Subject: Engine installation for our utility airplane

We build a single-engine airplane for operators on gravel strips in cold country. We need a complete turboprop engine installation: firewall, engine mount, cowlings, air intake and exhaust, with the engine's oil cooler, battery and other units in place. We will take 100 sets a year. We make the left door, left lower cowl and spinner ourselves. They mirror your right-hand skins and hang on your structure.

The engine gives 447 kW and weighs 200 kg with its accessories. It has three mounting pads, each with four M10 threads, 200 mm from the thrust line: one on top, the others 111° round to either side. The 56 kg propeller is 2,540 mm across, turns at up to 1,900 rpm, and gives 9 kN of thrust and 2,250 N m of torque. Exhaust leaves on the right, 57° below the horizontal, at 550 °C.

The propeller plane may lie at most 2,000 mm ahead of the firewall. The fuselage there is 1,180 mm wide and 1,110 high, with two M12 fittings high at the sides, two low and one at the top centre. Our nose gear strut, 72 mm wide, pivots on a 12 mm bolt 958 mm ahead of the firewall and pushes up with 15 kN on landing. Allow 3.8 g in flight. Nothing may yield, and the frame that carries the engine may weigh 45 kg. Engine shake should stay out of the cabin.

The pilot must be able to keep ice and stones out of the engine with one hand, using no more than 150 N up to 175 kt. The engine's intake must be at least 0.035 m² throughout. The right side must open without tools, to 45° or more, and stay up. The propeller must clear the cowl by 15 mm. The firewall must meet FAR 23.1191.

The parts you design should cost under €25,000 a set. The maker is a light fabrication shop. It has no furnace that takes an engine frame, and nobody who lays up composites.

## Design

## What the engine and the nose gear put in

At 3.8 g the engine weighs 7.5 kN and the propeller 2.1 kN. The largest single load is the landing: 15 kN up at the gear pivot, 958 mm ahead of the firewall, which is 14.4 kN m there.

At the engine's pads, the top one works hardest along the thrust line. The lower isolators lie 106 mm below the thrust line and the upper isolator 290 above it, 396 apart. The top takes 9 × 106/396 = 2.4 kN of thrust, and 2.1 × 668/396 = 3.5 kN from the propeller's overhang: about 6 kN, with the engine's own weight taken in the plane of the mounts.

## Choices weighed

| Question | Taken | Alternative | Why it loses |
|---|---|---|---|
| Frame | tube truss and ring | two cantilever bearers | 7.2 kN m each at the firewall; on a foot 100 mm deep that is 72 kN per bolt, or 850 MPa in an M12 |
| Ice and stones | two moving vanes | mesh in the 0.040 m² inlet | at 60% open it leaves 0.024 m², and ice closes it |
| Handle | lever, 450 to 185 mm | handle straight on the push rod | 347 N |
| Door | one 2 mm sheet | 1.2 mm skin on an inner frame | a second press tool and more riveting |
| Nose caps | pressed aluminium | glass-epoxy | the shop lays up no composites |

## A truss that only pulls and pushes

Four tubes a side, 28 to 40 mm across with 2 mm walls, run from the five fittings to four points on a ring. If the two lower points take the whole landing load, each diagonal carries about 11 kN: 49 MPa in its 226 mm², against a buckling load of 61 kN. The eight tubes weigh 13 kg. A 4 mm wall would be easier to weld, but would take the frame past 45 kg.

The ring is 70 × 2.5 mm tube with thick sleeves welded through it, so that bolts clamp steel and don't crush the tube. Two 8 mm lugs hold the gear bolt. Bearing there is 7,500/(12 × 8) = 78 MPa.

Everything welded in the frame is S355, which needs no heat treatment afterwards.

## Rubber that a bolt can't overtighten

Each pad carries a welded bracket whose web lies between two silicone blocks. An M12 bolt draws the stack down on a 53 mm steel spacer. With a 15 mm web, each 23 mm block is set to 19, a squeeze of 17%. The spacer sets this, not the mechanic's wrench.

## Turning the air and letting the stones fly on

The left nose cap feeds a duct outside the engine, which leads to a separator and then a plenum round the engine's inlet. In normal, the rear vane shuts the outlet and air turns through a 250 × 200 mm window. In bypass, the front vane swings into the stream and the rear one opens. Air must turn sharply, while heavier matter flies straight out. A fixed ramp closes the way behind the front vane.

That vane has to reach far into the stream to make the air turn sharply. Past its edge a straight housing would leave the engine only 0.028 m², so the housing bulges outward there by up to 19 mm. The gap is then 81 mm by about 445, or 0.036 m². The bulge stays 15 mm from the left door's skin and ends 12 mm ahead of that door's middle latch.

A 45 mm crank on the rear shaft drives a 66 mm crank on the front one, so the vanes turn 45° and 30°. I estimate 26 N m at the rear shaft at 175 kt. Through 45° that is 20.4 J, and over the handle's 141 mm it averages 145 N before friction.

## Skins a mechanic can open

A fixed centre panel lies between two doors. The right door hangs on two hinges 1,055 mm apart, with three hook latches and a locking stay. Its 2 mm sheet is (2/1.2)³ = 4.6 times as stiff as the centre panel's 1.2 mm. The nose caps split left and right, so they come off behind the propeller. The right cap also feeds the oil cooler.

## Heat and fire

Aluminium would melt in a fire, so the firewall and the plenum's end seals are 1.2 mm stainless steel. The exhaust elbow stays on the engine. The tailpipe is held by a band clamp, because it passes through the lower cowl and must come off first. A stay ties it to the engine, so both rock together.

## Pieces, materials and processes

At 100 sets a year, laser-cut blanks and simple press tools suit most pieces.

| Pieces | Material | Process and what it asks |
|---|---|---|
| Truss tubes, ring | S355 | saw and cope, or bend; weld; stock sizes |
| Feet, sleeves, posts | S355 | turn from bar |
| Lugs, bracket webs and bases, seats | S355 | laser, drill, weld; one thickness each |
| Cranks, lever, small brackets, hinges | S355 | laser, bend, drill |
| Hangers, coupling rod | S355 tube | flatten ends, drill |
| Isolator caps, spacers; vane shafts | 42CrMo4 | laser or turn; saw, mill a flat, drill |
| Isolator blocks | silicone | mould, with draft |
| Firewall, fire seals | 304 | press, pierce afterwards |
| Wash ring; hanger bracket | 304 | bend tube, drill; laser, bend |
| Flat seals; bus bar | silicone; copper | laser |
| Exhaust | 304 | press the elbow's halves, bend the pipe, weld |
| Skins, nose caps, bulkhead, duct, separator shell | 5052-H32 | press, trim, pierce |
| Vanes, ramp, panels, boxes, trays | 5052-H32 | laser, bend |
| Stringers | 6063-T6 | roll channel |
| Airfoil, push rod | 6061-T6 | saw from extruded section and from bar, drill |
| Vane bearings | acetal | laser, drill |

## Bought units

These include the engine, propeller, starter-generator, alternator, oil cooler, battery, contactors, breakers, valves, latches, stay, rod ends, clamps and fasteners. Their mounting faces set our hole patterns.

## Putting it together

1. Weld truss and ring, then ream the gear lugs in line.
2. Build the separator with both vanes on the bench.
3. Fit brackets, isolators, ring, plenum, separator, elbow and accessories to the engine.
4. Equip the firewall, bolt on the truss, then bolt the ring to it.
5. Fit the nose gear, centre panel, nose bulkhead and propeller.
6. Fit the lower cowl, door and latches, then the tailpipe, and the nose caps last.

## Against the brief

| Target | Verdict |
|---|---|
| No yield | To be tested. I estimate 217 MPa at worst in the mount, at the ring's sleeves, against 355 |
| Frame 45 kg | Met: about 40 kg with brackets, isolators and bolts, summed from the pieces |
| Shake kept out of the cabin | To be tested |
| Propeller plane within 2,000 mm | Met: 1,782 mm |
| Handle 150 N at 175 kt | Missed: on average 145 N without friction, about 160 N with it. Peak to be tested |
| Ice and stones kept out | Not shown: ice and gravel must be fed in with the vanes in bypass, and what reaches the engine measured |
| Intake 0.035 m² | Met in normal: 0.040 at the cap, 0.038 at the window less the airfoil's shadow. Met in bypass as drawn: about 0.036 past the front vane's edge. The gap has only 2 mm to spare, so each shell must be gauged there |
| Door 45°, no tools, stays up | Met: 55°, hand latches, locking stay |
| Propeller clearance 15 mm | Met at rest: 21 mm at the spinner bulkhead. With the engine rocking on its rubber: to be tested |
| FAR 23.1191 | Sheet met: 1.2 mm stainless against 0.38 accepted untested. Seals and glands to be tested |
| Exhaust at 550 °C | Open: the welded 304's strength and corrosion at that heat, and the temperature of the aluminium cowl 21 mm from the pipe, have to be worked out |
| Left skins | Hinge points, hangers and landings are mirrored; trial fit needed |
| €25,000 | Not costed; the pieces must be priced before release. Welded S355, single-sheet door and pressed caps serve it |
| 100 a year | Served by the processes above |

The handle's shortfall appears only near top speed and a hand can pull 220 N, but it is still a miss. The push rod's eye must sit nearer the lever's pivot, so that the handle's stroke grows past 141 × 160/150 = 150 mm, and the lever further from the firewall, or its end would strike the handle's sleeve. The measured peak decides how far past; the pilot's reach and the alternator's pulley, close ahead of the lever, have to allow it. The vanes have no return spring; the handle's twist lock holds them. In bypass some air still leaks past the ramp and round the front vane's edges. The single-sheet door is simple but soft at its edges: I estimate they lift 4.9 mm under 1 kPa. Its first vibration, estimated at 36 Hz, lies only a little above the propeller's 31.7 Hz. Both need a test, and if the edges leave their landings or shake, the door must get edge stiffeners, which aren't in the model yet.

## Still too stiff a handle

The model that follows has the old lever. Its change holds up the release, since the brief sets a figure for the handle.

design.py (build123d, millimetres) builds the pieces and their assembly, and ends with product, the parts list, where each made piece names the folder of its shop programs. Part 1 of 4:

FILE: design.py
"""Turboprop engine installation, with the left door, the left lower cowl and the spinner off."""
from collections import namedtuple
from functools import cache
from math import acos, asin, atan2, cos, degrees, hypot, prod, radians, sin, sqrt, tan

from build123d import *


# The firewall's front face is x = 0. Engine frame: x aft along the thrust line, from the middle of the mount ring.
DROOP = 3.5
ENGINE = Location((-1048, 0, 898), (0, -DROOP, 0))
SKIN, BRACKET, DUCT_T = 1.2, 2, 2  # sheet gauges
DOOR_T = 2
PROUD = DOOR_T - SKIN  # all skins share their inner face
RIVET_HOLE, SCREW_HOLE, CLINCH_HOLE = 4.1, 5.5, 6.4

# Cowl: station, half width, top, bottom, height of the widest line, fullness above and below it
COWL = [(-480, 436, 283, -470, -65, 2.2, 2.9), (60, 550, 342, -600, -65, 2.2, 3), (600, 584, 349, -704, -65, 2.2, 3.2), (1140, 590, 327, -800, -65, 2.2, 3.5)]
NOSE, NOSE_BLEND, NOSE_POWER = (-645, 222, 222, -222, 0, 2, 2), 165, (1, 5, 3, 2.8, 4, 4, 3)
CAP_STATIONS = (-645, -640, -632, -622, -608, -590, -565, -535, -505, -480, -457)
CAP_END, CAP_WALL, SEAM = CAP_STATIONS[-1], 1.5, 3
LANDING = 1.6  # how far the landings lie under the cowl's outer face
BULKHEAD_X, BULKHEAD_END, BULKHEAD_WEB, FLANGE_R = -482, -385, 14, 5
FIREWALL_FLANGE = 26
PANEL_HALF, DOOR_SILL, KEEL_GAP = 140, -330, 60
INLETS = {-1: (-304, -87, 122, 350, 55), 1: (296, -60, 104, 176, 30)}  # the engine's and the oil cooler's: y, z, width, height, radius
CAP_STUDS = 7.5, 37.5, 67.5, 97.5, 127.5, 150, 172.5  # angles from the top
PANEL_STUDS, FRONT_STUDS, AFT_STUDS = (-12, -4, 4, 12), (127.5, 150, 165), (120, 135, 150, 165)
STRINGER_W, STRINGER_WALL, STRINGER_PLAY = 20, 2, 0.2  # square channel
PANEL_STRINGER, KEEL_STRINGER = (12, -95, 925, 9), (170.5, -375, 985, 11)  # angle, first and last station, rivets
PANEL_POST_X, PANEL_POST_D = -3, 16  # it stands on the ring and carries the centre panel

# Mount ring, an oval of tube with sleeves through it
RING_D, RING_WALL, RING_R, RING_TOP, RING_LOW, RING_JOINT = 70, 2.5, 270, 20, -165, -20
SLEEVE_D, SLEEVE_L, POST_D, WELD_PLAY, M12_HOLE = 30, 80, 24, 0.2, 13
SLEEVE_HOLE = SLEEVE_D + WELD_PLAY
NODE_ANGLE, POST_ANGLE, HANGER_ANGLE = 30, 20, 42
NODE_Y, NODE_RISE = RING_R * sin(radians(NODE_ANGLE)), RING_R * cos(radians(NODE_ANGLE))
HINGE_Y, HINGE_Z = RING_R * sin(radians(POST_ANGLE)), RING_TOP + RING_R * cos(radians(POST_ANGLE))
HINGE_X, HINGE_SPAN, LUG_T, LUG_R = -110, 1055, 8, 15
HINGE_FLOAT = 2.5  # the aft hinge slides on its pin, to take up the weldments' lengths
LUG_X = HINGE_X + HINGE_SPAN + HINGE_FLOAT
GEAR_PIVOT, GEAR_HALF, GEAR_PIN, GEAR_SHANK = (60, -492), 38.5, 12, 97  # the lugs are reamed in line after welding

# Truss
FOOT_D, TOP_FOOT_D, FOOT_L, TUBE_WALL = 54, 90, 22, 2
UPPER_D, DIAGONAL_D, LOWER_D, TOP_D = 32, 38, 40, 28
SIDE_FOOT, LOW_FOOT, TOP_FOOT = (500, 1036), (350, 283), (26, 1234)
CLAMPS = dict(top=(-815, -565, -220, -172), upper=(-195,), diagonal=(-500, -470, -400, -125), lower=(-680,))
COPE_IN = 30  # where a branch's axis meets the main tube's, from its foot
VENT_D, VENT_AT = 3, 220  # the top tubes are welded shut: they are oiled inside through this hole, and drain by it
HEEL = 8  # so much of a cope's heel is sawn square and filled by the weld

# Isolators: silicone, for the heat of the engine's case
MOUNT_R, PAD_R = 290, 200
MOUNT_ANGLE = 90 + degrees(acos(RING_R / MOUNT_R))
BLOCK_W, BLOCK_H, BLOCK_FREE, BLOCK_SET, SPIGOT_D, SPACER_D = 88, 46, 23, 19, 38, 24
BLOCK_BORE = 23.4
SEAT_W, SEAT_H, SEAT_T, WEB_T, WEB_W, BASE_T, BASE_W, BASE_L = 98, 56, 5, 15, 92, 10, 96, 84
DOWEL_AT, BASE_BOLTS = 32, (56, 64)
STACK = 2 * BLOCK_SET + WEB_T

# Plenum and wash ring
PLENUM_R, PLENUM_X0, PLENUM_X1, THROAT_Y, THROAT_H, THROAT_LIP = 243, 95, 465, -340, 108, 28
SEAL_BORE, SEAL_FLANGE, SEAL_BOLT_R = 176, 24, 191
THROAT_ANGLE = degrees(atan2(THROAT_H, -THROAT_Y) + acos(PLENUM_R / hypot(THROAT_Y, THROAT_H)))
PANEL_SCREWS, SEAL_BOLTS, THROAT_BOLTS = (0, 32, 57, 82), (-65, 0, 65), (175, 280, 385)  # angles from the top; stations
WASH_D, WASH_R, WASH_BEND, WASH_FROM, WASH_TO, WASH_RUN, WASH_TAIL, STANDOFF = 12, 205, 30, 75, -36, 140, 45, 25
WASH_CLAMPS, WASH_JETS, CLIP_T = (-25, 35), (-15, 10, 50), 0.6
DRAIN_D, DRAIN_BACK, DRAIN_OUT = 6.5, 10, 55  # rain and wash water leave plenum and separator at their lowest places

# Separator: x aft, y up, z outboard from its inner wall
SEPARATOR = Plane.XZ.offset(DUCT_T - THROAT_Y).location
SEP_TOP, SEP_FLOOR, HAT, HAT_R, CROWN = 112, -370, 22, 4, 70
JOINT_X, JOINT_GAP, JOINT_SEAL_W, JOINT_SEAL_T = -20, 0.2, 18, 4
RIB_T, RIB_W, RIB_FROM = 3, 15, 34  # the rib inside the welded joint
# A section: top, floor, width, height of the shoulder, radius at the shoulder and at the floor
INLET_SECTION, JOINT_SECTION, OUTLET_SECTION = (93, -265, 128, 66, 52, 62), (SEP_TOP, SEP_FLOOR, 152, 72, 62, 75), (SEP_TOP, SEP_FLOOR, 186, 78, 10, 10)
DUCT_YAW, DUCT_L, MOUTH_X, MOUTH_RAKE = 10.8, 620, -582, 0.45  # the mouth clears the cap as the engine rocks
BOOT_STATIONS, BOOT_T, BOOT_SECTION, BOOT_OFFSET = (-505, -525, -650), 2, (93, -261, 156, 88, 52, 62), 14
DUCT = Pos(JOINT_X, 0, 0) * Rot(0, -DUCT_YAW, 0)
OUTLET_X, OUTLET_ANGLE, FRAME_T, FRAME_BAR, OUTLET_SEAL_T = 482, 22, 1.5, 20, 10
WINDOW_X, WINDOW_W, WINDOW_H = 305, 250, 200
BULGE = {5: 0, 140: 19, 200: 15, 290: 0}  # station: how far the housing stands out, to let the air past the front vane in bypass
AIRFOIL_X, AIRFOIL_Z, AIRFOIL_CHORD, AIRFOIL_T, AIRFOIL_SCREWS = 235, 32, 64, 16, 24

# Vanes and their linkage
VANE_L, VANE_T, VANE_GAP, VANE_SWING, VANE_BACK = 160, 3, 2.5, 45, 11
RAMP_X, RAMP_FOOT, RAMP_GAP, RAMP_RIVETS = -50, 26, 1, range(-330, 91, 105)  # the ramp shuts the way between the wall and the front vane
SHAFT_D, SHAFT_FLAT, SHAFT_Z, PIN_D, PIN_ANGLE, VANE_SCREWS = 12, 4, 22, 4, -22, range(41, 442, 80)
PIVOT_BORE, CRANK_BORE, END_PLAY = SHAFT_D + 0.3, SHAFT_D + 0.1, 1.5
PIVOT_T, PIVOT_W, PIVOT_SCREWS, CRANK_T, CRANK_HUB, CRANK_W, WASHER_T = 20, 24, (26, 44), 10, 28, 16, 2.5
FRONT_CRANK, AFT_CRANK, PUSH_CRANK, POST_L = 66, 45, 75, 23
ROD_D, ROD_WALL, ROD_FLAT, PUSH_D, ROD_END_L, BALL_W = 10, 2, 26, 12, 23, 9
ROD_EYE, ROD_END_SHANK = 6.2, (15, 36)
SHOULDER_L = 5
LEVER_X, LEVER_Y, LEVER_Z, LEVER_T, LEVER_W, LEVER_EYE, LEVER_PIN, LEVER_LEAN = -107, -172, 458, 4, 36, 185, 450, 9

# Door hardware
HINGE_T, HINGE_FEET, HINGE_FOOT, HINGE_ARM, STAY_DOWN, DOOR_OPEN, LATCH_OPEN = 4, (30, 55), 50, 26, 32, 55, 50
FOOT_RISE, STRIKE_RISE, ANGLE_RISE = {30: 0.7, 55: 1}, (0.35, 0.25, 0.1), 0.15  # of the curved skin over a flat foot; screws and rivets draw it down
STAY_OFFSET = 7  # the stay's tube passes ahead of the front hinge
TIE_D, TIE_WALL, TIE_AT = 20, 1.5, (275, 232)  # the tube between the hinges keeps the open door from twisting
LATCH_X, LATCH_UP, LATCH_W, LATCH_L, STRIKE_DOWN = (-280, 330, 900), 66, 22, 90, (23.1, 21.1, 20.2)
ANGLE_W, ANGLE_FOOT, ANGLE_LEG, STRIKE_LEG, FRONT_STRIKE_LEG = 36, 10, 28, 15.5, 12.5  # the skin curves most at the front
STRIKE_W, STRIKE_EAR, EAR_RELIEF, EAR_BEND = 68, 22, 2, 5

# Exhaust, in the plane of the engine's port: station
EXHAUST_ANGLE, PORT_X, PORT_R, EXHAUST_D, EXHAUST_WALL, PORT_FLANGE, PORT_BOLT_R, PORT_T = 57, -350, 240, 180, 1.2, 230, 103, 4
ELBOW_RUN, TAILPIPE_RUN = (17, (300, 60), 40), (580, (1600, 22))  # straights and bends
GASKET_T, BAND_W, BAND_GAP, SADDLE_L, SADDLE_ARC, LUG_FOOT = 2, 60, 1, 100, 140, 80
EXHAUST = Rot(-90 - EXHAUST_ANGLE, 0, 0) * Plane.XZ.location
SLOT_X, SLOT_L, SLOT_W, SLOT_R = -10, 710, 244, 80
DUCT_EYE, ENGINE_EYE, EYE_SIDE = (150, 593), (540, 215), -7  # its stay, which lies across the duct's growth with heat

# Propeller
PROP_D, PROP_X, PROP_FLANGE_X, PROP_BOLT_R, BLADE_ANGLE = 2540, -735, -690, 54, -3
PILOT_D, PROP_DOWEL = 57.15, 12.7  # the 4.25 in turboprop flange: a 2.25 in pilot and two 1/2 in dowels

# Oil cooler, on the flange of the reduction gearbox behind the right inlet
COOLER_X, COOLER_W, COOLER_H, COOLER_DEEP, COOLER_RIM, COOLER_PLATE = -500, 124, 200, 70, 14, 6
COOLER_BOLT_R, COOLER_BOLTS, COOLER_TONGUE = 167, (10, -15, -40), 125

# On the firewall
BOX_Y, BOX_Z, BOX_W, BOX_H, BOX_DEEP, BOX_LIP, BOX_T, EARS = -350, 730, 250, 360, 124, 20, 1.5, 4
COVER_PLAY, COVER_SCREWS = 0.3, 50
BREAKER_X, BREAKER_Z, BREAKER_PITCH, BREAKER_L, TERMINAL, GROMMET_D, CABIN_HOLE = -46, 820, (19, 42), 36, 8, 60, 32
RESERVOIR_Z, RESERVOIR_D, BEAD, PAD_T, STRAP_W, STRAP_EAR = 574, 74, 2, 2.5, 36, 20
SOCKET_X, SOCKET_Y, SOCKET_Z, SOCKET_W, SOCKET_H = -72, -395, 340, 120, 54
MUFFLER_Y, MUFFLER_Z, MUFFLER_SLOPE, MUFFLER_D = -65, 533, 14, 104
MUFFLER_BAND, MUFFLER_LUG_X, MUFFLER_LUG = 648, -649, 72  # the band round its front end hangs on the left lower tube
TRAY_Y, TRAY_Z, TRAY_W, TRAY_DEEP, TRAY_H, TRAY_EAR = 320, 640, 300, 260, 150, 26  # for the battery, just above the door's sill
SPRING_D, SPRING_WALL, SPRING_Z, SPRING_RUN = 45, 6, 160, (116, (1200, 20), 175)
SPRING_RISE = 4
PULLEY_X, DRIVE_PULLEY, FAN_PULLEY, BELT_W, BELT_T = 838, (-95, -60, 50), (-140, -212, 36), 16, 5  # y, z, radius
BELT_GRIP = 0.3  # how far the tight belt presses into its pulleys
HANGER_D, HANGER_WALL, HANGER_FLAT, HANGER_EYES = 18, 1.5, 32, (8.5, 6.5)

MIN = (Align.CENTER, Align.CENTER, Align.MIN)
MAX = (Align.CENTER, Align.CENTER, Align.MAX)
FLIP = Rot(180, 0, 0)


def on(point, normal, across=None):
    """A place whose z is the normal."""
    return Plane(Vector(point), x_dir=across, z_dir=normal).location


def polar(r, angle):
    return r * cos(radians(angle)), r * sin(radians(angle))


def grid(dx, dy, nx=2, ny=2):
    return [Pos(dx * (i - (nx - 1) / 2), dy * (j - (ny - 1) / 2)) for i in range(nx) for j in range(ny)]


def within(frame, places):
    return [frame * p for p in places]


def behind(places, grip):
    """The far side of each fastener's grip."""
    return [p * Pos(0, 0, -grip) * FLIP for p in places]


def holes(places, d, deep=16):
    with Locations(*places):
        Cylinder(d / 2, deep, mode=Mode.SUBTRACT)


def rod(place, d, length, mode=Mode.ADD):
    with Locations(place):
        Cylinder(d / 2, length, align=MIN, mode=mode)


def block(place, *size, mode=Mode.ADD):
    with Locations(place):
        Box(*size, mode=mode)


def bent(points, radii, t):
    """Section of a sheet that lies to the left of a line with rounded corners."""
    with BuildSketch() as section:
        with BuildLine():
            FilletPolyline(*points, radius=radii)
            offset(amount=t, side=Side.LEFT)
        make_face()
    return section.face()


def flange(a, b, length, t, angle=90, r=None):
    """Edge flange on the side a-b of a plate on z = 0 to t, which lies to the left of it. It is bent up."""
    a, b, r = Vector(a), Vector(b), r or t
    with BuildSketch(Plane(a, x_dir=(b - a).cross(Vector(0, 0, 1)), z_dir=a - b)) as section:
        with BuildLine():
            bend = JernArc((0, 0), (1, 0), r + t, angle)
            Line(bend @ 1, bend @ 1 + (bend % 1) * length)
            offset(amount=t, side=Side.LEFT)
        make_face()
    return Solid.extrude(section.sketch.face(), b - a)


def on_flange(a, b, out, t, angle=90, r=None):
    """The middle of that flange's outer face, so far out from its bend; x runs along the edge."""
    a, b, r = Vector(a), Vector(b), r or t
    return on((a + b) / 2, (0, 0, -1), b - a) * Pos(0, 0, -r - t) * Rot(-angle, 0, 0) * Pos(0, out, r + t)


# ---- Cowls: without the rub strips on their landings

def cowl_row(x):
    row = [sum(r[i] * prod((x - q[0]) / (r[0] - q[0]) for q in COWL if q != r) for r in COWL) for i in range(7)]
    nose = max(0, 1 - (x - NOSE[0]) / NOSE_BLEND)
    return [v + (n - v) * nose ** power for v, n, power in zip(row, NOSE, NOSE_POWER)]


def contour(x, angle):
    _, half, top, bottom, mid, upper, lower = cowl_row(x)
    c, s = polar(1, angle)
    high, n = (top - mid, upper) if c > 0 else (mid - bottom, lower)
    r = (abs(s) ** n + abs(c) ** n) ** (-1 / n)
    return Vector(x, half * r * s, mid + high * r * c)


def skin(x, angle):
    """A place on the cowl, by its angle from the top toward the right: x aft, z outward."""
    along = contour(x + 0.01, angle) - contour(x, angle)
    return on(contour(x, angle), along.cross(contour(x, angle + 0.01) - contour(x, angle - 0.01)), along)


ROUND = [7.5 * k - 90 for k in range(48)]


def hoop(places, depth):
    """A cross-section of the cowl through these places, so far under its outer face."""
    points = [p.position - Vector(0, n.Y, n.Z) * depth / (1 - n.X ** 2) for p in places for n in [Plane(p).z_dir]]
    return Wire([Edge.make_spline(points, periodic=True, parameters=list(range(len(ROUND) + 1)))])


@cache
def cowl(depth, stations=tuple(range(-480, 1141, 180))):
    """The cowl's body, so far under its outer face."""
    return Solid.make_loft([hoop([skin(x, a) for a in ROUND], depth) for x in stations])


def aft_skin(x, angle):
    """A place on the cowl so far behind the firewall's face."""
    return skin(solve(lambda station: (ENGINE * Pos(contour(station, angle))).position.X - x, 900, 1140), angle)


def solve(error, low, high):
    """Where a rising function passes zero."""
    for _ in range(36):
        middle = (low + high) / 2
        low, high = (middle, high) if error(middle) < 0 else (low, middle)
    return middle


def sill(x, down):
    """The place on the cowl's right side so far below the door's edge; y points down."""
    target = (skin(x, solve(lambda a: DOOR_SILL - contour(x, a).Z, 90, 170)) * Pos(0, down)).position
    return skin(target.X, solve(lambda a: target.Z - contour(target.X, a).Z, 90, 170))


def cap_studs(side):
    return [skin(CAP_END - 10, side * a) for a in CAP_STUDS]


panel_front, cowl_front = ([skin(CAP_END + 30, a) for a in angles] for angles in (PANEL_STUDS, FRONT_STUDS))
panel_aft, cowl_aft = ([aft_skin(FIREWALL_FLANGE - 10, a) for a in angles] for angles in (PANEL_STUDS, AFT_STUDS))
front_receptacles = cap_studs(-1) + cap_studs(1) + panel_front + cowl_front + [skin(CAP_END + 30, -a) for a in FRONT_STUDS]
aft_receptacles = panel_aft + cowl_aft + [aft_skin(FIREWALL_FLANGE - 10, -a) for a in AFT_STUDS]
post_stud = skin(PANEL_POST_X, 0)
panel_studs = panel_aft + [post_stud] + panel_front
Stringer = namedtuple("Stringer", "place back holes")


def stringer(side, angle, first, last, rivets):
    """Where a stringer lies under the skin, with y outward; the three arcs of its back; its holes."""
    places = [skin(first + (last - first) * k / 6, side * angle) * Pos(0, 0, -SKIN - STRINGER_PLAY) for k in range(7)]
    chord = places[-1].position - places[0].position
    plane = Plane(places[0].position, x_dir=chord, z_dir=chord.cross(Plane(places[3]).z_dir))
    at = [(v.X, v.Y) for v in (plane.to_local_coords(p.position) for p in places)]
    with BuildLine() as line:
        arc = ThreePointArc(*at[:3])
        for end in at[4::2]:
            arc = TangentArc(arc @ 1, end, tangent=arc % 1)
    back = line.wire()
    shares = [0.02 + 0.96 * k / (rivets - 1) for k in range(rivets)]
    return Stringer(plane.location, back, [on(back @ s, (back % s).rotate(Axis.Z, 90)) for s in shares])


panel_stringers, keel_stringer = [stringer(side, *PANEL_STRINGER) for side in (-1, 1)], stringer(1, *KEEL_STRINGER)
panel_rivets, keel_rivets = ([s.place * p * Pos(0, 0, SKIN + STRINGER_PLAY) for s in group for p in s.holes] for group in (panel_stringers, [keel_stringer]))


def make_stringer(s):
    with BuildPart() as p:
        with BuildSketch(Plane(s.back @ 0, x_dir=(0, 0, 1), z_dir=s.back % 0)):
            Rectangle(STRINGER_W, STRINGER_W, align=MIN[1:])
            with Locations((0, STRINGER_WALL)):
                Rectangle(STRINGER_W - 2 * STRINGER_WALL, STRINGER_W, align=MIN[1:], mode=Mode.SUBTRACT)
        sweep(path=s.back)
        holes(s.holes, RIVET_HOLE)
    return p.part


def make_nose_cap(side):
    with BuildPart() as p:
        add(cowl(0, CAP_STATIONS))
        add(cowl(CAP_WALL, CAP_STATIONS), mode=Mode.SUBTRACT)
        split(bisect_by=Plane((0, side * SEAM / 4, 0), z_dir=(0, side, 0)))
        holes([on((NOSE[0], 0, -4), (1, 0, 0))], 2 * NOSE[1] + 12, 30)
        with BuildSketch(Plane.YZ.offset(BULKHEAD_X)), Locations(INLETS[side][:2]):
            RectangleRounded(*INLETS[side][2:])
        extrude(amount=-NOSE_BLEND, mode=Mode.SUBTRACT)
        holes(cap_studs(side), SCREW_HOLE)
    return p.part


def pan(body, depth):
    """The body of a flanged bulkhead, rounded at its front face."""
    return body.fillet(FLANGE_R - depth, body.faces().filter_by(GeomType.PLANE).sort_by(Axis.X)[0].edges())


def bulkhead_pan(depth):
    return pan(cowl(LANDING + depth, (BULKHEAD_X + depth, -445, -405, BULKHEAD_END + 15)), depth)


def bulkhead_window():
    return cowl(BULKHEAD_WEB, (BULKHEAD_X - 4, BULKHEAD_X + 4))


def make_nose_bulkhead():
    with BuildPart() as p:
        add(bulkhead_pan(0))
        split(bisect_by=Plane.YZ.offset(BULKHEAD_END), keep=Keep.BOTTOM)
        add(bulkhead_window(), mode=Mode.SUBTRACT)
        add(bulkhead_pan(SKIN), mode=Mode.SUBTRACT)
        holes(front_receptacles, CLINCH_HOLE)
    return p.part


def firewall_pan(depth):
    return pan(Solid.make_loft([hoop([ENGINE * aft_skin(x, a) for a in ROUND], LANDING + depth) for x in (depth, FIREWALL_FLANGE + 15)]), depth)


def make_firewall():
    with BuildPart() as p:
        add(firewall_pan(0))
        split(bisect_by=Plane.YZ.offset(FIREWALL_FLANGE), keep=Keep.BOTTOM)
        add(firewall_pan(SKIN), mode=Mode.SUBTRACT)
        for d, places in firewall_holes():
            holes(places, d)
    return p.part


def cowl_panel(y0, y1, z0, z1, proud=0):
    """The skin from the nose caps to the firewall, between these limits."""
    with BuildPart() as p:
        add(cowl(-proud))
        block(Pos(CAP_END + SEAM + 1000, (y0 + y1) / 2, (z0 + z1) / 2), 2000, y1 - y0, z1 - z0, mode=Mode.INTERSECT)
        split(bisect_by=Plane(ENGINE.inverse() * Plane.YZ.offset(FIREWALL_FLANGE).location), keep=Keep.BOTTOM)
        add(cowl(SKIN), mode=Mode.SUBTRACT)
    return p.part


def make_centre_panel():
    with BuildPart() as p:
        add(cowl_panel(-PANEL_HALF, PANEL_HALF, 0, 1000))
        holes(panel_studs, SCREW_HOLE)
        holes(panel_rivets, RIVET_HOLE)
    return p.part


def make_door():
    with BuildPart() as p:
        add(cowl_panel(PANEL_HALF + SEAM + 1, 1000, DOOR_SILL, 1000, PROUD))
        holes(door_screws + latch_screws, SCREW_HOLE)
        for place in latches:
            block(place * LATCH_SLOT, LATCH_W + 2, LATCH_L + 2, 16, mode=Mode.SUBTRACT)
    return p.part

def make_lower_cowl():
    with BuildPart() as p:
        add(cowl_panel(KEEL_GAP, 1000, -1000, DOOR_SILL - SEAM, PROUD))
        with BuildSketch(Plane(Rot(90 - EXHAUST_ANGLE, 0, 0))), Locations((SLOT_X, 0)):
            RectangleRounded(SLOT_L, SLOT_W, SLOT_R)
        extrude(amount=-1000, mode=Mode.SUBTRACT)
        holes(cowl_front + cowl_aft, SCREW_HOLE)
        holes(cowl_rivets + keel_rivets, RIVET_HOLE)
    return p.part


# ---- Door hinges and latches

hinge_places = [Plane.YZ.offset(x - SHOULDER_L + 0.5).location for x in (HINGE_X, HINGE_X + HINGE_SPAN)]

def hinge_edge(k, at=HINGE_FEET[0]):
    """Where a foot of hinge k leaves its web, and the angle that lays it on the door."""
    foot = Plane(hinge_places[k].inverse() * skin(HINGE_X + k * HINGE_SPAN + 20, at) * Pos(0, 0, -SKIN - FOOT_RISE[at]))
    angle = 90 + degrees(asin(foot.z_dir.Z))
    up = Vector(foot.z_dir.X, foot.z_dir.Y).normalized()
    corner = foot.origin - Vector(0, 0, foot.origin.Z) + up * foot.origin.Z * tan(radians(angle - 90))
    middle, along = corner - up * 2 * HINGE_T * tan(radians(angle / 2)), Vector(-up.Y, up.X) * HINGE_FOOT / 2
    return middle - along, middle + along, angle


def hinge_screws(k):
    return [on_flange(a, b, 16, HINGE_T, angle) * p for at in HINGE_FEET for a, b, angle in [hinge_edge(k, at)] for p in grid(HINGE_FOOT - 22, 0, 2, 1)]


def stay_place():
    a, b, _ = hinge_edge(0)
    return Pos((a + b) / 2 + (b - a).normalized().rotate(Axis.Z, 90) * STAY_DOWN)


stay_eye = stay_place()


def make_hinge(k):
    """A gooseneck that runs on under the door as its rib."""
    feet = [hinge_edge(k, at) for at in HINGE_FEET]
    (a, b, _), (c, d, _) = feet
    eye, (down, inward) = Vector(HINGE_Y, HINGE_Z), ((q - p).normalized().rotate(Axis.Z, 90) for p, q, _ in feet)
    with BuildPart() as p:
        with BuildSketch():
            with BuildLine():
                Polyline(c, d, a, b)
                FilletPolyline(b, b + down * 34, eye + (44, -26), eye + (6, 14), eye + (-22, 6), eye + (34, -58), a + down * 62, c + inward * HINGE_ARM, c,
                    radius=(10, 14, 10, 10, 30, 30, 10))
            make_face()
        extrude(amount=HINGE_T)
        add([flange(start, end, 28, HINGE_T, angle) for start, end, angle in feet])
        holes([Pos(eye)], 10.4)
        if k == 0:
            holes([stay_eye], 8.4)
        holes(hinge_screws(k), SCREW_HOLE)
    return p.part


def make_hinge_tube():
    with BuildPart() as p:
        with BuildSketch():
            Circle(TIE_D / 2)
            Circle(TIE_D / 2 - TIE_WALL, mode=Mode.SUBTRACT)
        extrude(amount=HINGE_SPAN - HINGE_T)
    return p.part


hinge_fixings = [hinge_places[k] * p for k in (0, 1) for p in hinge_screws(k)]
door_screws = [p * Pos(0, 0, SKIN + FOOT_RISE[HINGE_FEET[n // 2 % 2]] - 0.1) for n, p in enumerate(hinge_fixings)]
latches = [sill(x, -LATCH_UP) for x in LATCH_X]
LATCH_SLOT, LATCH_PIVOT = Pos(0, 44 - LATCH_L / 2), on((0, 30, -20), (1, 0, 0))
LATCH_SCREWS = grid(LATCH_W + 22, 0, 2, 1)
latch_screws = [place * p for place in latches for p in LATCH_SCREWS]
INSIDE = Pos(0, 0, -SKIN) * Rot(0, 180, 0)
strikes = [sill(x, down) * INSIDE * Pos(0, 0, rise) for x, down, rise in zip(LATCH_X, STRIKE_DOWN, STRIKE_RISE)]
ANGLE_RIVETS, STRIKE_RIVETS = (within(Pos(0, 2), grid(wide - 16, 0, 2, 1)) for wide in (ANGLE_W, STRIKE_W))
ANGLE_EDGE = (-ANGLE_W / 2, -ANGLE_FOOT), (ANGLE_W / 2, -ANGLE_FOOT)


def upright(place, way):
    """An angle on this face of the skin whose leg looks that way: its place, its bend and its eye."""
    normal = Plane(place).z_dir
    place, bend = on(place.position, normal, normal.cross(Vector(way))), 180 - normal.get_angle(Vector(way))
    return place, bend, place * on_flange(*ANGLE_EDGE, ANGLE_LEG - 10, BRACKET, bend)


def hanger_bracket(x):
    return upright(skin(x, 165) * INSIDE * Pos(0, 0, ANGLE_RISE), (1, 0, 0))


hanger_angle = hanger_bracket(solve(lambda x: hanger_bracket(x)[2].position.X + SLEEVE_L / 2 + 2 * HANGER_WALL, -100, 0))
cowl_rivets = [p * Pos(0, 0, BRACKET) for p in [place * q for place in strikes for q in STRIKE_RIVETS] + within(hanger_angle[0], ANGLE_RIVETS)]


def make_angle(leg, bend, eye):
    """The hanger's bracket."""
    with BuildPart() as p:
        Box(ANGLE_W, 2 * ANGLE_FOOT, BRACKET, align=MIN)
        add(flange(*ANGLE_EDGE, leg, BRACKET, bend))
        holes(ANGLE_RIVETS, RIVET_HOLE)
        holes([on_flange(*ANGLE_EDGE, leg - 10, BRACKET, bend)], eye)
    return p.part


def make_strike(leg=STRIKE_LEG):
    """Its leg fills the hook's throat, and the door's edge lands on its two ears."""
    inner, outer = ANGLE_W / 2 + EAR_RELIEF, STRIKE_W / 2
    with BuildPart() as p:
        Box(STRIKE_W, 2 * ANGLE_FOOT, BRACKET, align=MIN)
        add(flange(*ANGLE_EDGE, leg, BRACKET))
        add([flange((a, -ANGLE_FOOT), (b, -ANGLE_FOOT), STRIKE_EAR, BRACKET, EAR_BEND) for a, b in ((-outer, -inner), (inner, outer))])
        holes(STRIKE_RIVETS, RIVET_HOLE)
    return p.part


def make_latch_body():
    with BuildPart() as p:
        block(Pos(0, 0, -SKIN - 4.2), LATCH_W + 34, 14, 8)
        block(Pos(0, 16, -SKIN - 14), LATCH_W + 10, 46, 22)
        block(Pos(0, 0, -SKIN - 8), LATCH_W + 1, 100, 20, mode=Mode.SUBTRACT)
        block(Pos(0, 36, -20), LATCH_W + 1, 60, 20, mode=Mode.SUBTRACT)
        holes(LATCH_SCREWS, 5, 30)
        holes([LATCH_PIVOT], 6.1, 40)
    return p.part


def make_latch_hook():
    with BuildPart() as p:
        with BuildSketch(Plane.YZ):
            Polygon((45 - LATCH_L, -1), (45 - LATCH_L, -8), (18, -10), (26, -22), (42, -31), (81, -31), (81, -15), (73.5, -15), (73.5, -25), (46, -25),
                (37, -12), (32, -1), align=None)
        extrude(amount=LATCH_W / 2, both=True)
        rod(LATCH_PIVOT * Pos(0, 0, -LATCH_W / 2 - 5), 6, LATCH_W + 10)
    return p.part


# ---- Mount

def front(y, z, x=-SLEEVE_L / 2):
    """A place that faces forward."""
    return on((x, y, z), (-1, 0, 0), (0, 1, 0))


SIDES = (-1, 1)
top_nodes, low_nodes = ([front(s * NODE_Y, z) for s in SIDES] for z in (RING_TOP + NODE_RISE, RING_LOW - NODE_RISE))
mounts = [Rot(a, 0, 0) * front(0, MOUNT_R) for a in (0, MOUNT_ANGLE, -MOUNT_ANGLE)]  # y toward the engine
posts = [front(s * y, z, HINGE_X) for y, z in ((HINGE_Y, HINGE_Z), (RING_R, RING_TOP)) for s in SIDES]  # for the doors' hinges and stays
hanger_posts = [front(s * y, RING_LOW - drop) for drop, y in [polar(RING_R, HANGER_ANGLE)] for s in SIDES]
firewall_feet = [front(s * y, z, 0) for y, z in (SIDE_FOOT, LOW_FOOT) for s in SIDES]
top_foot = front(0, TOP_FOOT[1], 0)


stay_pin = hinge_places[0] * stay_eye * FLIP
STAY_WAY = Vector(0, stay_pin.position.Y - RING_R, stay_pin.position.Z - RING_TOP)
stay = on((HINGE_X - SHOULDER_L - STAY_OFFSET, RING_R, RING_TOP), STAY_WAY, (1, 0, 0))


def make_ring_half(centre):
    up = 1 if centre > RING_JOINT else -1
    with BuildPart() as p:
        with BuildLine(Plane.YZ):
            Line((RING_R, RING_JOINT), (RING_R, centre))
            ThreePointArc((RING_R, centre), (0, centre + up * RING_R), (-RING_R, centre))
            Line((-RING_R, centre), (-RING_R, RING_JOINT))
        with BuildSketch(Plane.XY.offset(RING_JOINT)), Locations((0, RING_R)):
            Circle(RING_D / 2)
            Circle(RING_D / 2 - RING_WALL, mode=Mode.SUBTRACT)
        sweep()
        for d, place in ring_holes(up):
            holes([place], d, 2 * RING_D)
    return p.part


def ring_holes(up):
    tubes = [(SLEEVE_D, top_nodes + mounts[:1]), (POST_D, posts)] if up > 0 else [(SLEEVE_D, low_nodes + mounts[1:]), (POST_D, hanger_posts)]
    return [(d + WELD_PLAY, front(p.position.Y, p.position.Z, 0)) for d, places in tubes for p in places]


def make_bush(d, length, bore, deep=None):
    """Sleeves, spacers, feet and posts."""
    with BuildPart() as p:
        Cylinder(d / 2, length, align=MAX)
        chamfer(p.edges().filter_by(GeomType.CIRCLE), 0.5)
        Hole(bore / 2, deep)
    return p.part


def make_ring_sleeve():
    return make_bush(SLEEVE_D, SLEEVE_L, M12_HOLE)


def make_hinge_post():
    return make_bush(POST_D, SLEEVE_L / 2 - HINGE_X, 8, 22)


def make_hanger_post():
    return make_bush(POST_D, SLEEVE_L, 8, 22)


PANEL_POST_L = round((post_stud.position - (0, 0, RING_TOP + RING_R)).length - RING_D / 2 - SKIN - 0.1, 1)


def make_panel_post():
    return make_bush(PANEL_POST_D, PANEL_POST_L, 5)


def make_foot(d=FOOT_D):
    return make_bush(d, FOOT_L, 12)


def make_isolator_spacer():
    return make_bush(SPACER_D, STACK, M12_HOLE)


def make_link_post():
    return make_bush(12, POST_L, 6.2)


Member = namedtuple("Member", "d start end start_face end_face main")


def truss(side):
    """The four tubes of one side. A branch starts on the axis of its main tube."""
    top, low = ((ENGINE * Pos(SLEEVE_L / 2 + FOOT_L, side * NODE_Y, z)).position for z in (RING_TOP + NODE_RISE, RING_LOW - NODE_RISE))
    mid_foot, low_foot, high_foot = (Vector(-FOOT_L, side * y, z) for y, z in (SIDE_FOOT, LOW_FOOT, TOP_FOOT))
    ring, wall = Plane(ENGINE).x_dir, Vector(1, 0, 0)
    lower = Member(LOWER_D, low, low_foot, ring, wall, None)
    diagonal = Member(DIAGONAL_D, low + (low_foot - low).normalized() * COPE_IN, mid_foot, None, wall, (LOWER_D, low_foot - low))
    upper = Member(UPPER_D, mid_foot + (diagonal.start - mid_foot).normalized() * COPE_IN, top, None, ring, (DIAGONAL_D, diagonal.start - mid_foot))
    ridge = Member(TOP_D, top + (upper.start - top).normalized() * COPE_IN, high_foot, None, wall, (UPPER_D, upper.start - top))
    return dict(lower=lower, diagonal=diagonal, upper=upper, top=ridge)


def tube_plane(m):
    """x along the tube, z toward the open side of its cope."""
    x = (m.end - m.start).normalized()
    up = m.main[1] if m.main else Vector(0, 0, 1)
    return Plane(m.start, x_dir=x, z_dir=up - x * up.dot(x))


def tube_way(m, way):
    return tube_plane(m).to_local_coords(m.start + way.normalized())


def tube_start(m):
    if not m.main:
        return -m.d
    way, z = tube_way(m, m.main[1]), HEEL - m.d / 2
    return (sqrt(m.main[0] ** 2 / 4 - (m.d / 2 - TUBE_WALL) ** 2 + z ** 2) + z * way.X) / way.Z


def tube_vent(m):
    down = tube_way(m, Vector(0, 0, -1))
    return on((VENT_AT, 0, 0), (0, down.Y, down.Z)) * Pos(0, 0, m.d / 2)


def make_truss_tube(name, side):
    m = truss(side)[name]
    length = (m.end - m.start).length
    with BuildPart() as p:
        with BuildSketch(Plane.YZ.offset(tube_start(m))):
            Circle(m.d / 2)
            Circle(m.d / 2 - TUBE_WALL, mode=Mode.SUBTRACT)
        extrude(amount=length + 2 * m.d)
        face = tube_way(m, m.end_face)
        split(bisect_by=Plane((length, 0, 0), z_dir=face * -face.X))
        if m.main:
            holes([on((0, 0, 0), tube_way(m, m.main[1]), (0, 1, 0))], m.main[0], 600)
        else:
            split(bisect_by=Plane((0, 0, 0), z_dir=tube_way(m, m.start_face)))
        if name == "top":
            holes([tube_vent(m)], VENT_D)
    return p.part


def on_tube(name, side, x):
    """A place on a tube's axis, so far ahead of the firewall; z along the tube."""
    m = truss(side)[name]
    return on(m.start + (m.end - m.start) * (x - m.start.X) / (m.end.X - m.start.X), m.end - m.start, (m.end - m.start).cross(Vector(0, 0, 1)))


def lug_root(side):
    station = LUG_X + LUG_T / 2
    m = truss(side)["top"]
    a, b = ((ENGINE.inverse() * Pos(v)).position for v in (m.start, m.end))
    return a + (b - a) * (station - a.X) / (b.X - a.X) - Vector(station, side * HINGE_Y, HINGE_Z)


def make_lug(reach, saddle, hole):
    """An eye that is welded to a tube."""
    with BuildPart() as p:
        with BuildSketch():
            Circle(LUG_R)
            Polygon((0, -LUG_R), (reach - 0.3 * saddle, -0.47 * saddle), (reach - 0.3 * saddle, 0.47 * saddle), (0, LUG_R), align=None)
            with Locations((reach, 0)):
                Circle(saddle / 2, mode=Mode.SUBTRACT)
        extrude(amount=LUG_T)
        holes([Pos()], hole, 3 * LUG_T)
    return p.part


def make_hinge_lug():
    return make_lug(lug_root(1).length, TOP_D + 1.4, 8)


GEAR_ROOT = Vector(-GEAR_PIVOT[0], 0, RING_LOW - sqrt(RING_R ** 2 - (GEAR_HALF + LUG_T / 2) ** 2) - GEAR_PIVOT[1])


def make_gear_lug():
    return make_lug(GEAR_ROOT.length, RING_D + 1.6, GEAR_PIN)


def make_muffler_lug():
    return make_lug(MUFFLER_LUG, LOWER_D + WELD_PLAY, 9)


def make_isolator_plate(hole):
    with BuildPart() as p:
        with BuildSketch():
            RectangleRounded(SEAT_W, SEAT_H, 6)
            Circle(hole / 2, mode=Mode.SUBTRACT)
        extrude(amount=SEAT_T)
    return p.part


DOWELS = grid(2 * DOWEL_AT, 0, 2, 1)


def make_isolator_block():
    """As moulded: the through-bolt squeezes it to BLOCK_SET."""
    with BuildPart() as p:
        with BuildSketch():
            RectangleRounded(BLOCK_W, BLOCK_H, 5)
        extrude(amount=BLOCK_FREE, taper=1)
        Cylinder(SPIGOT_D / 2, WEB_T / 2 - 0.5, align=MAX)
        holes([Pos()], BLOCK_BORE, 3 * BLOCK_FREE)
        holes(DOWELS, 6, 18)
    return p.part


WEB_H = MOUNT_R - PAD_R - BASE_T


def make_bracket_web():
    with BuildPart() as p:
        with BuildSketch() as outline:
            with Locations((0, (WEB_H - SEAT_H / 2 - 4) / 2)):
                Rectangle(WEB_W, WEB_H + SEAT_H / 2 + 4)
            fillet(outline.vertices().group_by(Axis.Y)[0], 10)
            Circle(SPIGOT_D / 2, mode=Mode.SUBTRACT)
        extrude(amount=WEB_T)
        holes(DOWELS, 6, 3 * WEB_T)
    return p.part


bases = [m * Pos(0, MOUNT_R - PAD_R, STACK / 2) * Rot(90, 0, 0) for m in mounts]
BASE_HOLES = within(Pos(0, 0, BASE_T), grid(BASE_BOLTS[1], BASE_BOLTS[0]))


def make_bracket_base():
    with BuildPart() as p:
        with BuildSketch():
            RectangleRounded(BASE_W + 12, BASE_L, 10)
        extrude(amount=BASE_T)
        holes(BASE_HOLES, 11, 3 * BASE_T)
    return p.part


def make_flat_link(length, d, wall, flat, eyes):
    """A tube along x with both ends pressed flat and drilled; the first eye is the origin."""
    wide, tip = 3.14 * (d - wall) / 2 + wall, flat / 2
    with BuildPart() as p:
        for depth, mode in ((0, Mode.ADD), (wall, Mode.SUBTRACT)):
            rod(Pos(tip + 1.2 * d) * Rot(0, 90, 0), d - 2 * depth, length - flat - 2.4 * d, mode)
            for end in (Pos(), Pos(length) * Rot(0, 0, 180)):
                with BuildSketch(Plane(end * Plane.YZ.offset(tip + depth).location)):
                    Ellipse(wide / 2 - depth - 0.1, max(wall - depth - 0.05, 0.2))
                with BuildSketch(Plane(end * Plane.YZ.offset(tip + 1.2 * d).location)):
                    Circle(d / 2 - depth)
                loft(mode=mode)
                with BuildSketch(Plane(end * Plane.YZ.location)):
                    SlotOverall(wide, 2 * wall)
                extrude(amount=tip, both=True)
        for x, eye in zip((0, length), eyes):
            holes([Pos(x)], eye)
    return p.part


HANGER_WAY = hanger_angle[2].position - hanger_posts[1].position + (2 * HANGER_WALL, 0, 0)
hangers = [on(post.position - (HANGER_WALL, 0, 0), (-1, 0, 0), (0, s * HANGER_WAY.Y, HANGER_WAY.Z)) for post, s in zip(hanger_posts, SIDES)]


def make_hanger():
    """It carries a lower cowl; the left one hangs from its bolt while that cowl is off."""
    return make_flat_link(HANGER_WAY.length, HANGER_D, HANGER_WALL, HANGER_FLAT, HANGER_EYES)


# ---- Plenum

def radial(x, angle, r):
    """A place that faces outward, by its angle from the top toward the right."""
    return Rot(-angle, 0, 0) * Pos(x, 0, r)


def seal_pan(depth, way):
    """The body of a fire seal, from its face at x = 0 toward way."""
    r, normal = PLENUM_R - SKIN - depth, Vector(polar(1, 180 - THROAT_ANGLE))
    tip = normal * r + normal.rotate(Axis.Z, 90) * 330
    with BuildPart() as p:
        with BuildSketch(Plane.YZ.offset(way * depth)):
            with BuildLine():
                ThreePointArc(normal * r, (r, 0), (normal.X * r, -normal.Y * r))
                Polyline(normal * r, tip, (tip.X, -tip.Y), (normal.X * r, -normal.Y * r))
            make_face()
        extrude(amount=way * 2 * SEAL_FLANGE)
        fillet(p.edges().group_by(Axis.X)[0 if way > 0 else -1].sort_by(Axis.Y)[1:], FLANGE_R - depth)
    return p.part


def seal_screws(way):
    """The panel's screws in the seal whose flange points that way."""
    x = way * (SEAL_FLANGE - 9)
    return [radial(x, a, PLENUM_R) for a in PANEL_SCREWS] + [radial(x, THROAT_ANGLE - 90, PLENUM_R) * Pos(0, -d) for d in (70, 190)]


def seal_bolts(way):
    return [radial(way * SKIN, a, SEAL_BOLT_R) * Rot(0, 90 * way, 0) for a in SEAL_BOLTS]


WASH_X = -STANDOFF - WASH_D / 2 - CLIP_T
wash_end = (radial(0, WASH_TO, WASH_R) * Pos(0, -WASH_RUN - WASH_BEND)).position
standoffs = [radial(0, a, WASH_R + 16) * Rot(0, -90, 0) for a in WASH_CLAMPS]


def make_seal(way, wash=False):
    """Half a fire seal. The front upper half also serves aft and below."""
    with BuildPart() as p:
        add(seal_pan(0, way))
        add(seal_pan(SKIN, way), mode=Mode.SUBTRACT)
        block(Pos(0, THROAT_Y + 401, 200.2), 2 * SEAL_FLANGE, 800, 400, mode=Mode.INTERSECT)
        holes([Rot(0, 90, 0)], 2 * SEAL_BORE)
        holes(seal_screws(way), CLINCH_HOLE)
        holes(seal_bolts(way), 6.6)
        if wash:
            holes([on(wash_end, (1, 0, 0))], WASH_D + 1)
            holes(standoffs, 7.1)
    return p.part


PLENUM_MID = (PLENUM_X0 + PLENUM_X1) / 2
TURN_OVER = Pos(PLENUM_MID) * Rot(0, 180, 0) * Pos(-PLENUM_MID)  # from the upper half of the plenum to the lower
panel_screws = within(Pos(PLENUM_X0), seal_screws(1)) + within(Pos(PLENUM_X1), seal_screws(-1))
throat_bolts = [on((x, THROAT_Y + SKIN, SEP_TOP + HAT - 9), (0, 1, 0)) for x in THROAT_BOLTS]


def make_plenum_panel(drain=False):
    """The lower one is turned over, and drains just behind the front seal's flange."""
    tangent, corner = polar(PLENUM_R, 180 - THROAT_ANGLE), Vector(THROAT_Y + SKIN, THROAT_H + SKIN / tan(radians(THROAT_ANGLE)))
    with BuildPart() as p:
        with BuildSketch(Plane.YZ.offset(PLENUM_X0)):
            with BuildLine():
                FilletPolyline(corner + (0, THROAT_LIP), corner, tangent, radius=2)
                RadiusArc(tangent, polar(PLENUM_R, 0.1), PLENUM_R)
                offset(amount=SKIN, side=Side.RIGHT)
            make_face()
        extrude(amount=PLENUM_X1 - PLENUM_X0)
        holes(panel_screws + throat_bolts, SCREW_HOLE)
        if drain:
            holes([radial(PLENUM_X1 - SEAL_FLANGE - DRAIN_BACK, 0, PLENUM_R)], DRAIN_D)
    return p.part


wash_jets = [radial(WASH_X, a, WASH_R) * Rot(0, -135, 0) for a in WASH_JETS]

def make_wash_ring():
    start = radial(WASH_X, WASH_FROM, WASH_R)
    with BuildPart() as p:
        with BuildLine(mode=Mode.PRIVATE) as path:
            arc = ThreePointArc(*(radial(WASH_X, a, WASH_R).position for a in (WASH_FROM, 0, WASH_TO)))
            FilletPolyline(arc @ 1, wash_end + (WASH_X, 0, 0), wash_end + (WASH_TAIL, 0, 0), radius=WASH_BEND)
        with BuildSketch(Plane(start * Rot(90, 0, 0))):
            Circle(WASH_D / 2)
            Circle(WASH_D / 2 - 1, mode=Mode.SUBTRACT)
        sweep(path=path.wire())
        for jet in wash_jets:
            rod(jet * Pos(0, 0, WASH_D / 4), 1.5, WASH_D / 2, Mode.SUBTRACT)
    return p.part


# ---- Inlet duct and separator

def hat_line(section):
    """Corners (y, z) and radii of a shell's inner face, from its upper flange to its lower one."""
    top, floor, wide, shoulder, upper_r, lower_r = section
    top, floor, wide = top - DUCT_T, floor + DUCT_T, wide - DUCT_T
    return [(top + DUCT_T + HAT, 0), (top, 0), (top, CROWN), (shoulder, wide), (floor, wide), (floor, 0), (floor - DUCT_T - HAT, 0)], [HAT_R + DUCT_T, 40, upper_r,
        lower_r, HAT_R + DUCT_T]


def hat(section, place):
    points, radii = hat_line(section)
    return place * Plane.YZ.location * bent(points[::-1], radii[::-1], DUCT_T)

def housing_section(x):
    """The housing's section at a station, with its bulge."""
    start = JOINT_X + JOINT_GAP / 2
    section = [a + (b - a) * (x - start) / (OUTLET_X - start) for a, b in zip(JOINT_SECTION, OUTLET_SECTION)]
    section[2] += BULGE.get(x, 0)
    return section, Pos(x)


HOUSING_SECTIONS = [housing_section(x) for x in (JOINT_X + JOINT_GAP / 2, *BULGE, OUTLET_X)]
DUCT_ENDS = (INLET_SECTION, Pos(-DUCT_L)), (JOINT_SECTION, Pos(-JOINT_GAP / 2) * Rot(0, DUCT_YAW, 0))
FLARE = degrees(atan2(OUTLET_SECTION[2] - JOINT_SECTION[2], OUTLET_X - JOINT_X - JOINT_GAP / 2))


def along_duct(x, k):
    return JOINT_SECTION[k] + (JOINT_SECTION[k] - INLET_SECTION[k]) * (x + JOINT_GAP / 2) / (DUCT_L - JOINT_GAP / 2)


duct_rivets = [Pos(x, along_duct(x, k) + way * (HAT - 8), DUCT_T) for k, way, pitch in ((0, 1, 40), (1, -1, 120)) for x in range(-30, MOUTH_X + 10, -pitch)]
ramp_rivets = [Pos(RAMP_X - RAMP_FOOT / 2, y, DUCT_T) for y in RAMP_RIVETS]
housing_rivets = [Pos(x, SEP_TOP + HAT - 8, DUCT_T) for x in (-5, 85)] + [Pos(x, SEP_FLOOR - HAT + 8, DUCT_T) for x in range(90, 400, 72)]
upper_bolts = within(SEPARATOR.inverse(), throat_bolts)
lower_bolts = within(SEPARATOR.inverse() * TURN_OVER, throat_bolts)

# The outlet frame: x outboard, y up, z forward, from the corner where it meets the inner wall
FRAME = Pos(OUTLET_X, 0, -DUCT_T) * Rot(0, -90 - OUTLET_ANGLE, 0) * Pos(0, 0, -FRAME_T)
FRAME_W = (OUTLET_SECTION[2] + DUCT_T) / (cos(radians(OUTLET_ANGLE)) + sin(radians(OUTLET_ANGLE)) * tan(radians(FLARE)))
FRAME_BEND = 90 - OUTLET_ANGLE + FLARE
FRAME_OUT = FRAME_W - FRAME_T * tan(radians(FRAME_BEND / 2))

# The vanes: each shaft stands on the housing's floor, x along its vane, z up
VANE_TOE = degrees(asin((VANE_BACK - SHAFT_FLAT - VANE_T) / VANE_L))
AFT_PIVOT = OUTLET_X - (SHAFT_Z + DUCT_T) * tan(radians(OUTLET_ANGLE)) - VANE_BACK / cos(radians(OUTLET_ANGLE))
pivots = [Pos(x, THROAT_Y - DUCT_T - SHAFT_Z, SEP_FLOOR) for x in (JOINT_X + 35, AFT_PIVOT)]
vanes = [p * Rot(0, 0, a) for p, a in zip(pivots, (0, -90 - OUTLET_ANGLE + VANE_TOE))]
SEP_H, CRANK_Z = SEP_TOP - SEP_FLOOR, -PIVOT_T - WASHER_T - CRANK_T - END_PLAY
FRONT_SWING = 2 * degrees(asin(AFT_CRANK / FRONT_CRANK * sin(radians(VANE_SWING / 2))))
cranks = [p * Pos(0, 0, CRANK_Z) * Rot(0, 0, 90 + swing / 2) for p, swing in zip(pivots, (FRONT_SWING, VANE_SWING))]
pivot_blocks = [p * Rot(0, 0, a) * end for p, a in zip(pivots, (-45, 180)) for end in (FLIP, Pos(0, 0, SEP_H))]
pivot_screws = [b * Pos(x, 0, -DUCT_T) * FLIP for b in pivot_blocks for x in PIVOT_SCREWS]
PIN_Z = CRANK_Z + CRANK_T / 2, SEP_H + PIVOT_T + WASHER_T + PIN_D / 2
CROSS_PINS = [Pos(0, 0, z) * Rot(0, 0, PIN_ANGLE) * Rot(0, 90, 0) for z in PIN_Z]
VANE_HOLES = [on((0, SHAFT_FLAT + VANE_T, z), (0, 1, 0)) for z in VANE_SCREWS]
vane_stop = vanes[1] * Rot(0, 0, -VANE_SWING) * Pos(VANE_L - 50, SHAFT_FLAT - 6, 0) * FLIP
airfoil = Pos(AIRFOIL_X, THROAT_Y - DUCT_T - AIRFOIL_Z, SEP_FLOOR + DUCT_T) * Rot(0, 0, 25)
airfoil_screws = [airfoil * end * p for end in (Pos(0, 0, -DUCT_T) * FLIP, Pos(0, 0, SEP_H - DUCT_T)) for p in grid(AIRFOIL_SCREWS, 0, 2, 1)]
housing_drain = on((JOINT_X + JOINT_SEAL_W / 2 + DRAIN_BACK, SEP_FLOOR, DRAIN_OUT), (0, -1, 0))


def housing_holes():
    local = SEPARATOR.inverse()
    return [(RIVET_HOLE, housing_rivets), (SCREW_HOLE, upper_bolts + within(local, pivot_screws + airfoil_screws)),
            (SHAFT_D + 1, within(local, pivot_blocks)), (6.6, [local * vane_stop]), (DRAIN_D, [housing_drain])]


def make_housing():
    with BuildPart() as p:
        loft([hat(*section) for section in HOUSING_SECTIONS], ruled=True)
        split(bisect_by=Plane(FRAME).offset(FRAME_T + DUCT_T))
        for d, places in housing_holes():
            holes(places, d, 12)
    return p.part


def make_inlet_duct():
    with BuildPart() as p:
        loft([hat(*end) for end in DUCT_ENDS], ruled=True)
        split(bisect_by=Plane((MOUTH_X, 0, 0), z_dir=(1, 0, -MOUTH_RAKE)))
        holes(duct_rivets, RIVET_HOLE)
    return p.part


def make_inlet_boot():
    """A strip bonded into the duct's mouth and trimmed on fitting, so that it lies against the nose cap round the inlet."""
    sections = [([along_duct(x, k) for k in range(6)], 0) for x in BOOT_STATIONS[:2]] + [(BOOT_SECTION, BOOT_OFFSET)]
    with BuildPart() as p:
        for depth, mode in ((0, Mode.ADD), (BOOT_T, Mode.SUBTRACT)):
            for x, (section, inboard) in zip(BOOT_STATIONS, sections):
                points, radii = hat_line(section)
                with BuildSketch(Plane.YZ.offset(x)):
                    with BuildLine():
                        FilletPolyline((points[1][0], inboard), *points[2:5], (points[5][0], inboard), radius=[8, *radii[1:4], 8], close=True)
                    make_face()
                    if depth:
                        offset(amount=-depth)
            loft(ruled=True, mode=mode)
        add((SEPARATOR * DUCT).inverse() * cowl(CAP_WALL - 0.4, CAP_STATIONS), mode=Mode.INTERSECT)
    return p.part


def make_separator_wall():
    top, low, end, r = SEP_TOP + HAT, SEP_FLOOR - HAT, OUTLET_X - 2, 5
    back = (r + DUCT_T) * tan(radians(DUCT_YAW / 2))
    nose = (MOUTH_X, along_duct(MOUTH_X, 0) + HAT), (MOUTH_X, along_duct(MOUTH_X, 1) - HAT)
    with BuildPart() as p:
        with BuildSketch():
            Polygon((JOINT_X + back, low), (end, low), (end, top), (JOINT_X + back, top), align=None)
            with Locations((WINDOW_X, 0)):
                RectangleRounded(WINDOW_W, WINDOW_H, 20, mode=Mode.SUBTRACT)
        extrude(amount=-DUCT_T)
        revolve(p.faces().sort_by(Axis.X)[0], Axis((JOINT_X + back, 0, -r - DUCT_T), (0, -1, 0)), DUCT_YAW)
        with BuildSketch(Plane(DUCT)):
            Polygon((-back, low), (-back, top), *nose, align=None)
        extrude(amount=-DUCT_T)
        holes(within(DUCT, duct_rivets + ramp_rivets) + housing_rivets, RIVET_HOLE)
        holes(upper_bolts, SCREW_HOLE)
        holes(lower_bolts, CLINCH_HOLE)
    return p.part


def make_joint_rib():
    points, radii = hat_line(JOINT_SECTION)
    points = [(points[1][0], RIB_FROM), *points[2:5], (points[5][0], RIB_FROM)]
    with BuildPart() as p:
        extrude(Plane.YZ * bent(points, radii[1:4], RIB_W), RIB_T, dir=(1, 0, 0))
    return p.part


RAMP_WAY = ((SEPARATOR * DUCT).inverse() * pivots[0]).position - (RAMP_X, 0, 0)
RAMP_ANGLE, RAMP_L = degrees(atan2(RAMP_WAY.Z, RAMP_WAY.X)), hypot(RAMP_WAY.X, RAMP_WAY.Z) - SHAFT_D / 2 - RAMP_GAP


def make_vane_ramp():
    low, high = SEP_FLOOR + DUCT_T + VANE_GAP, along_duct(RAMP_X - RAMP_FOOT, 0) - DUCT_T - RAMP_GAP
    points = [(RAMP_X - RAMP_FOOT, 0), (RAMP_X, 0), Vector(RAMP_X, 0) + polar(RAMP_L, RAMP_ANGLE)]
    with BuildPart() as p:
        extrude(Plane.XZ.offset(-high) * bent(points, 2 * DUCT_T, DUCT_T), high - low, dir=(0, -1, 0))
        split(bisect_by=Plane((0, low, 0), z_dir=(INLET_SECTION[1] - SEP_FLOOR, DUCT_L, 0)))  # it follows the duct's floor
        holes(ramp_rivets, RIVET_HOLE)
    return p.part


def make_joint_seal():
    points, radii = hat_line(JOINT_SECTION)
    points = [(points[5][0], 12), *points[4:1:-1], (points[1][0], 12)]
    with BuildPart() as p:
        extrude(Plane.YZ * bent(points, radii[3:0:-1], DUCT_T + JOINT_SEAL_T), JOINT_SEAL_W / 2, both=True)
        extrude(Plane.YZ * bent(points, radii[3:0:-1], DUCT_T), JOINT_SEAL_W, both=True, mode=Mode.SUBTRACT)
    return p.part
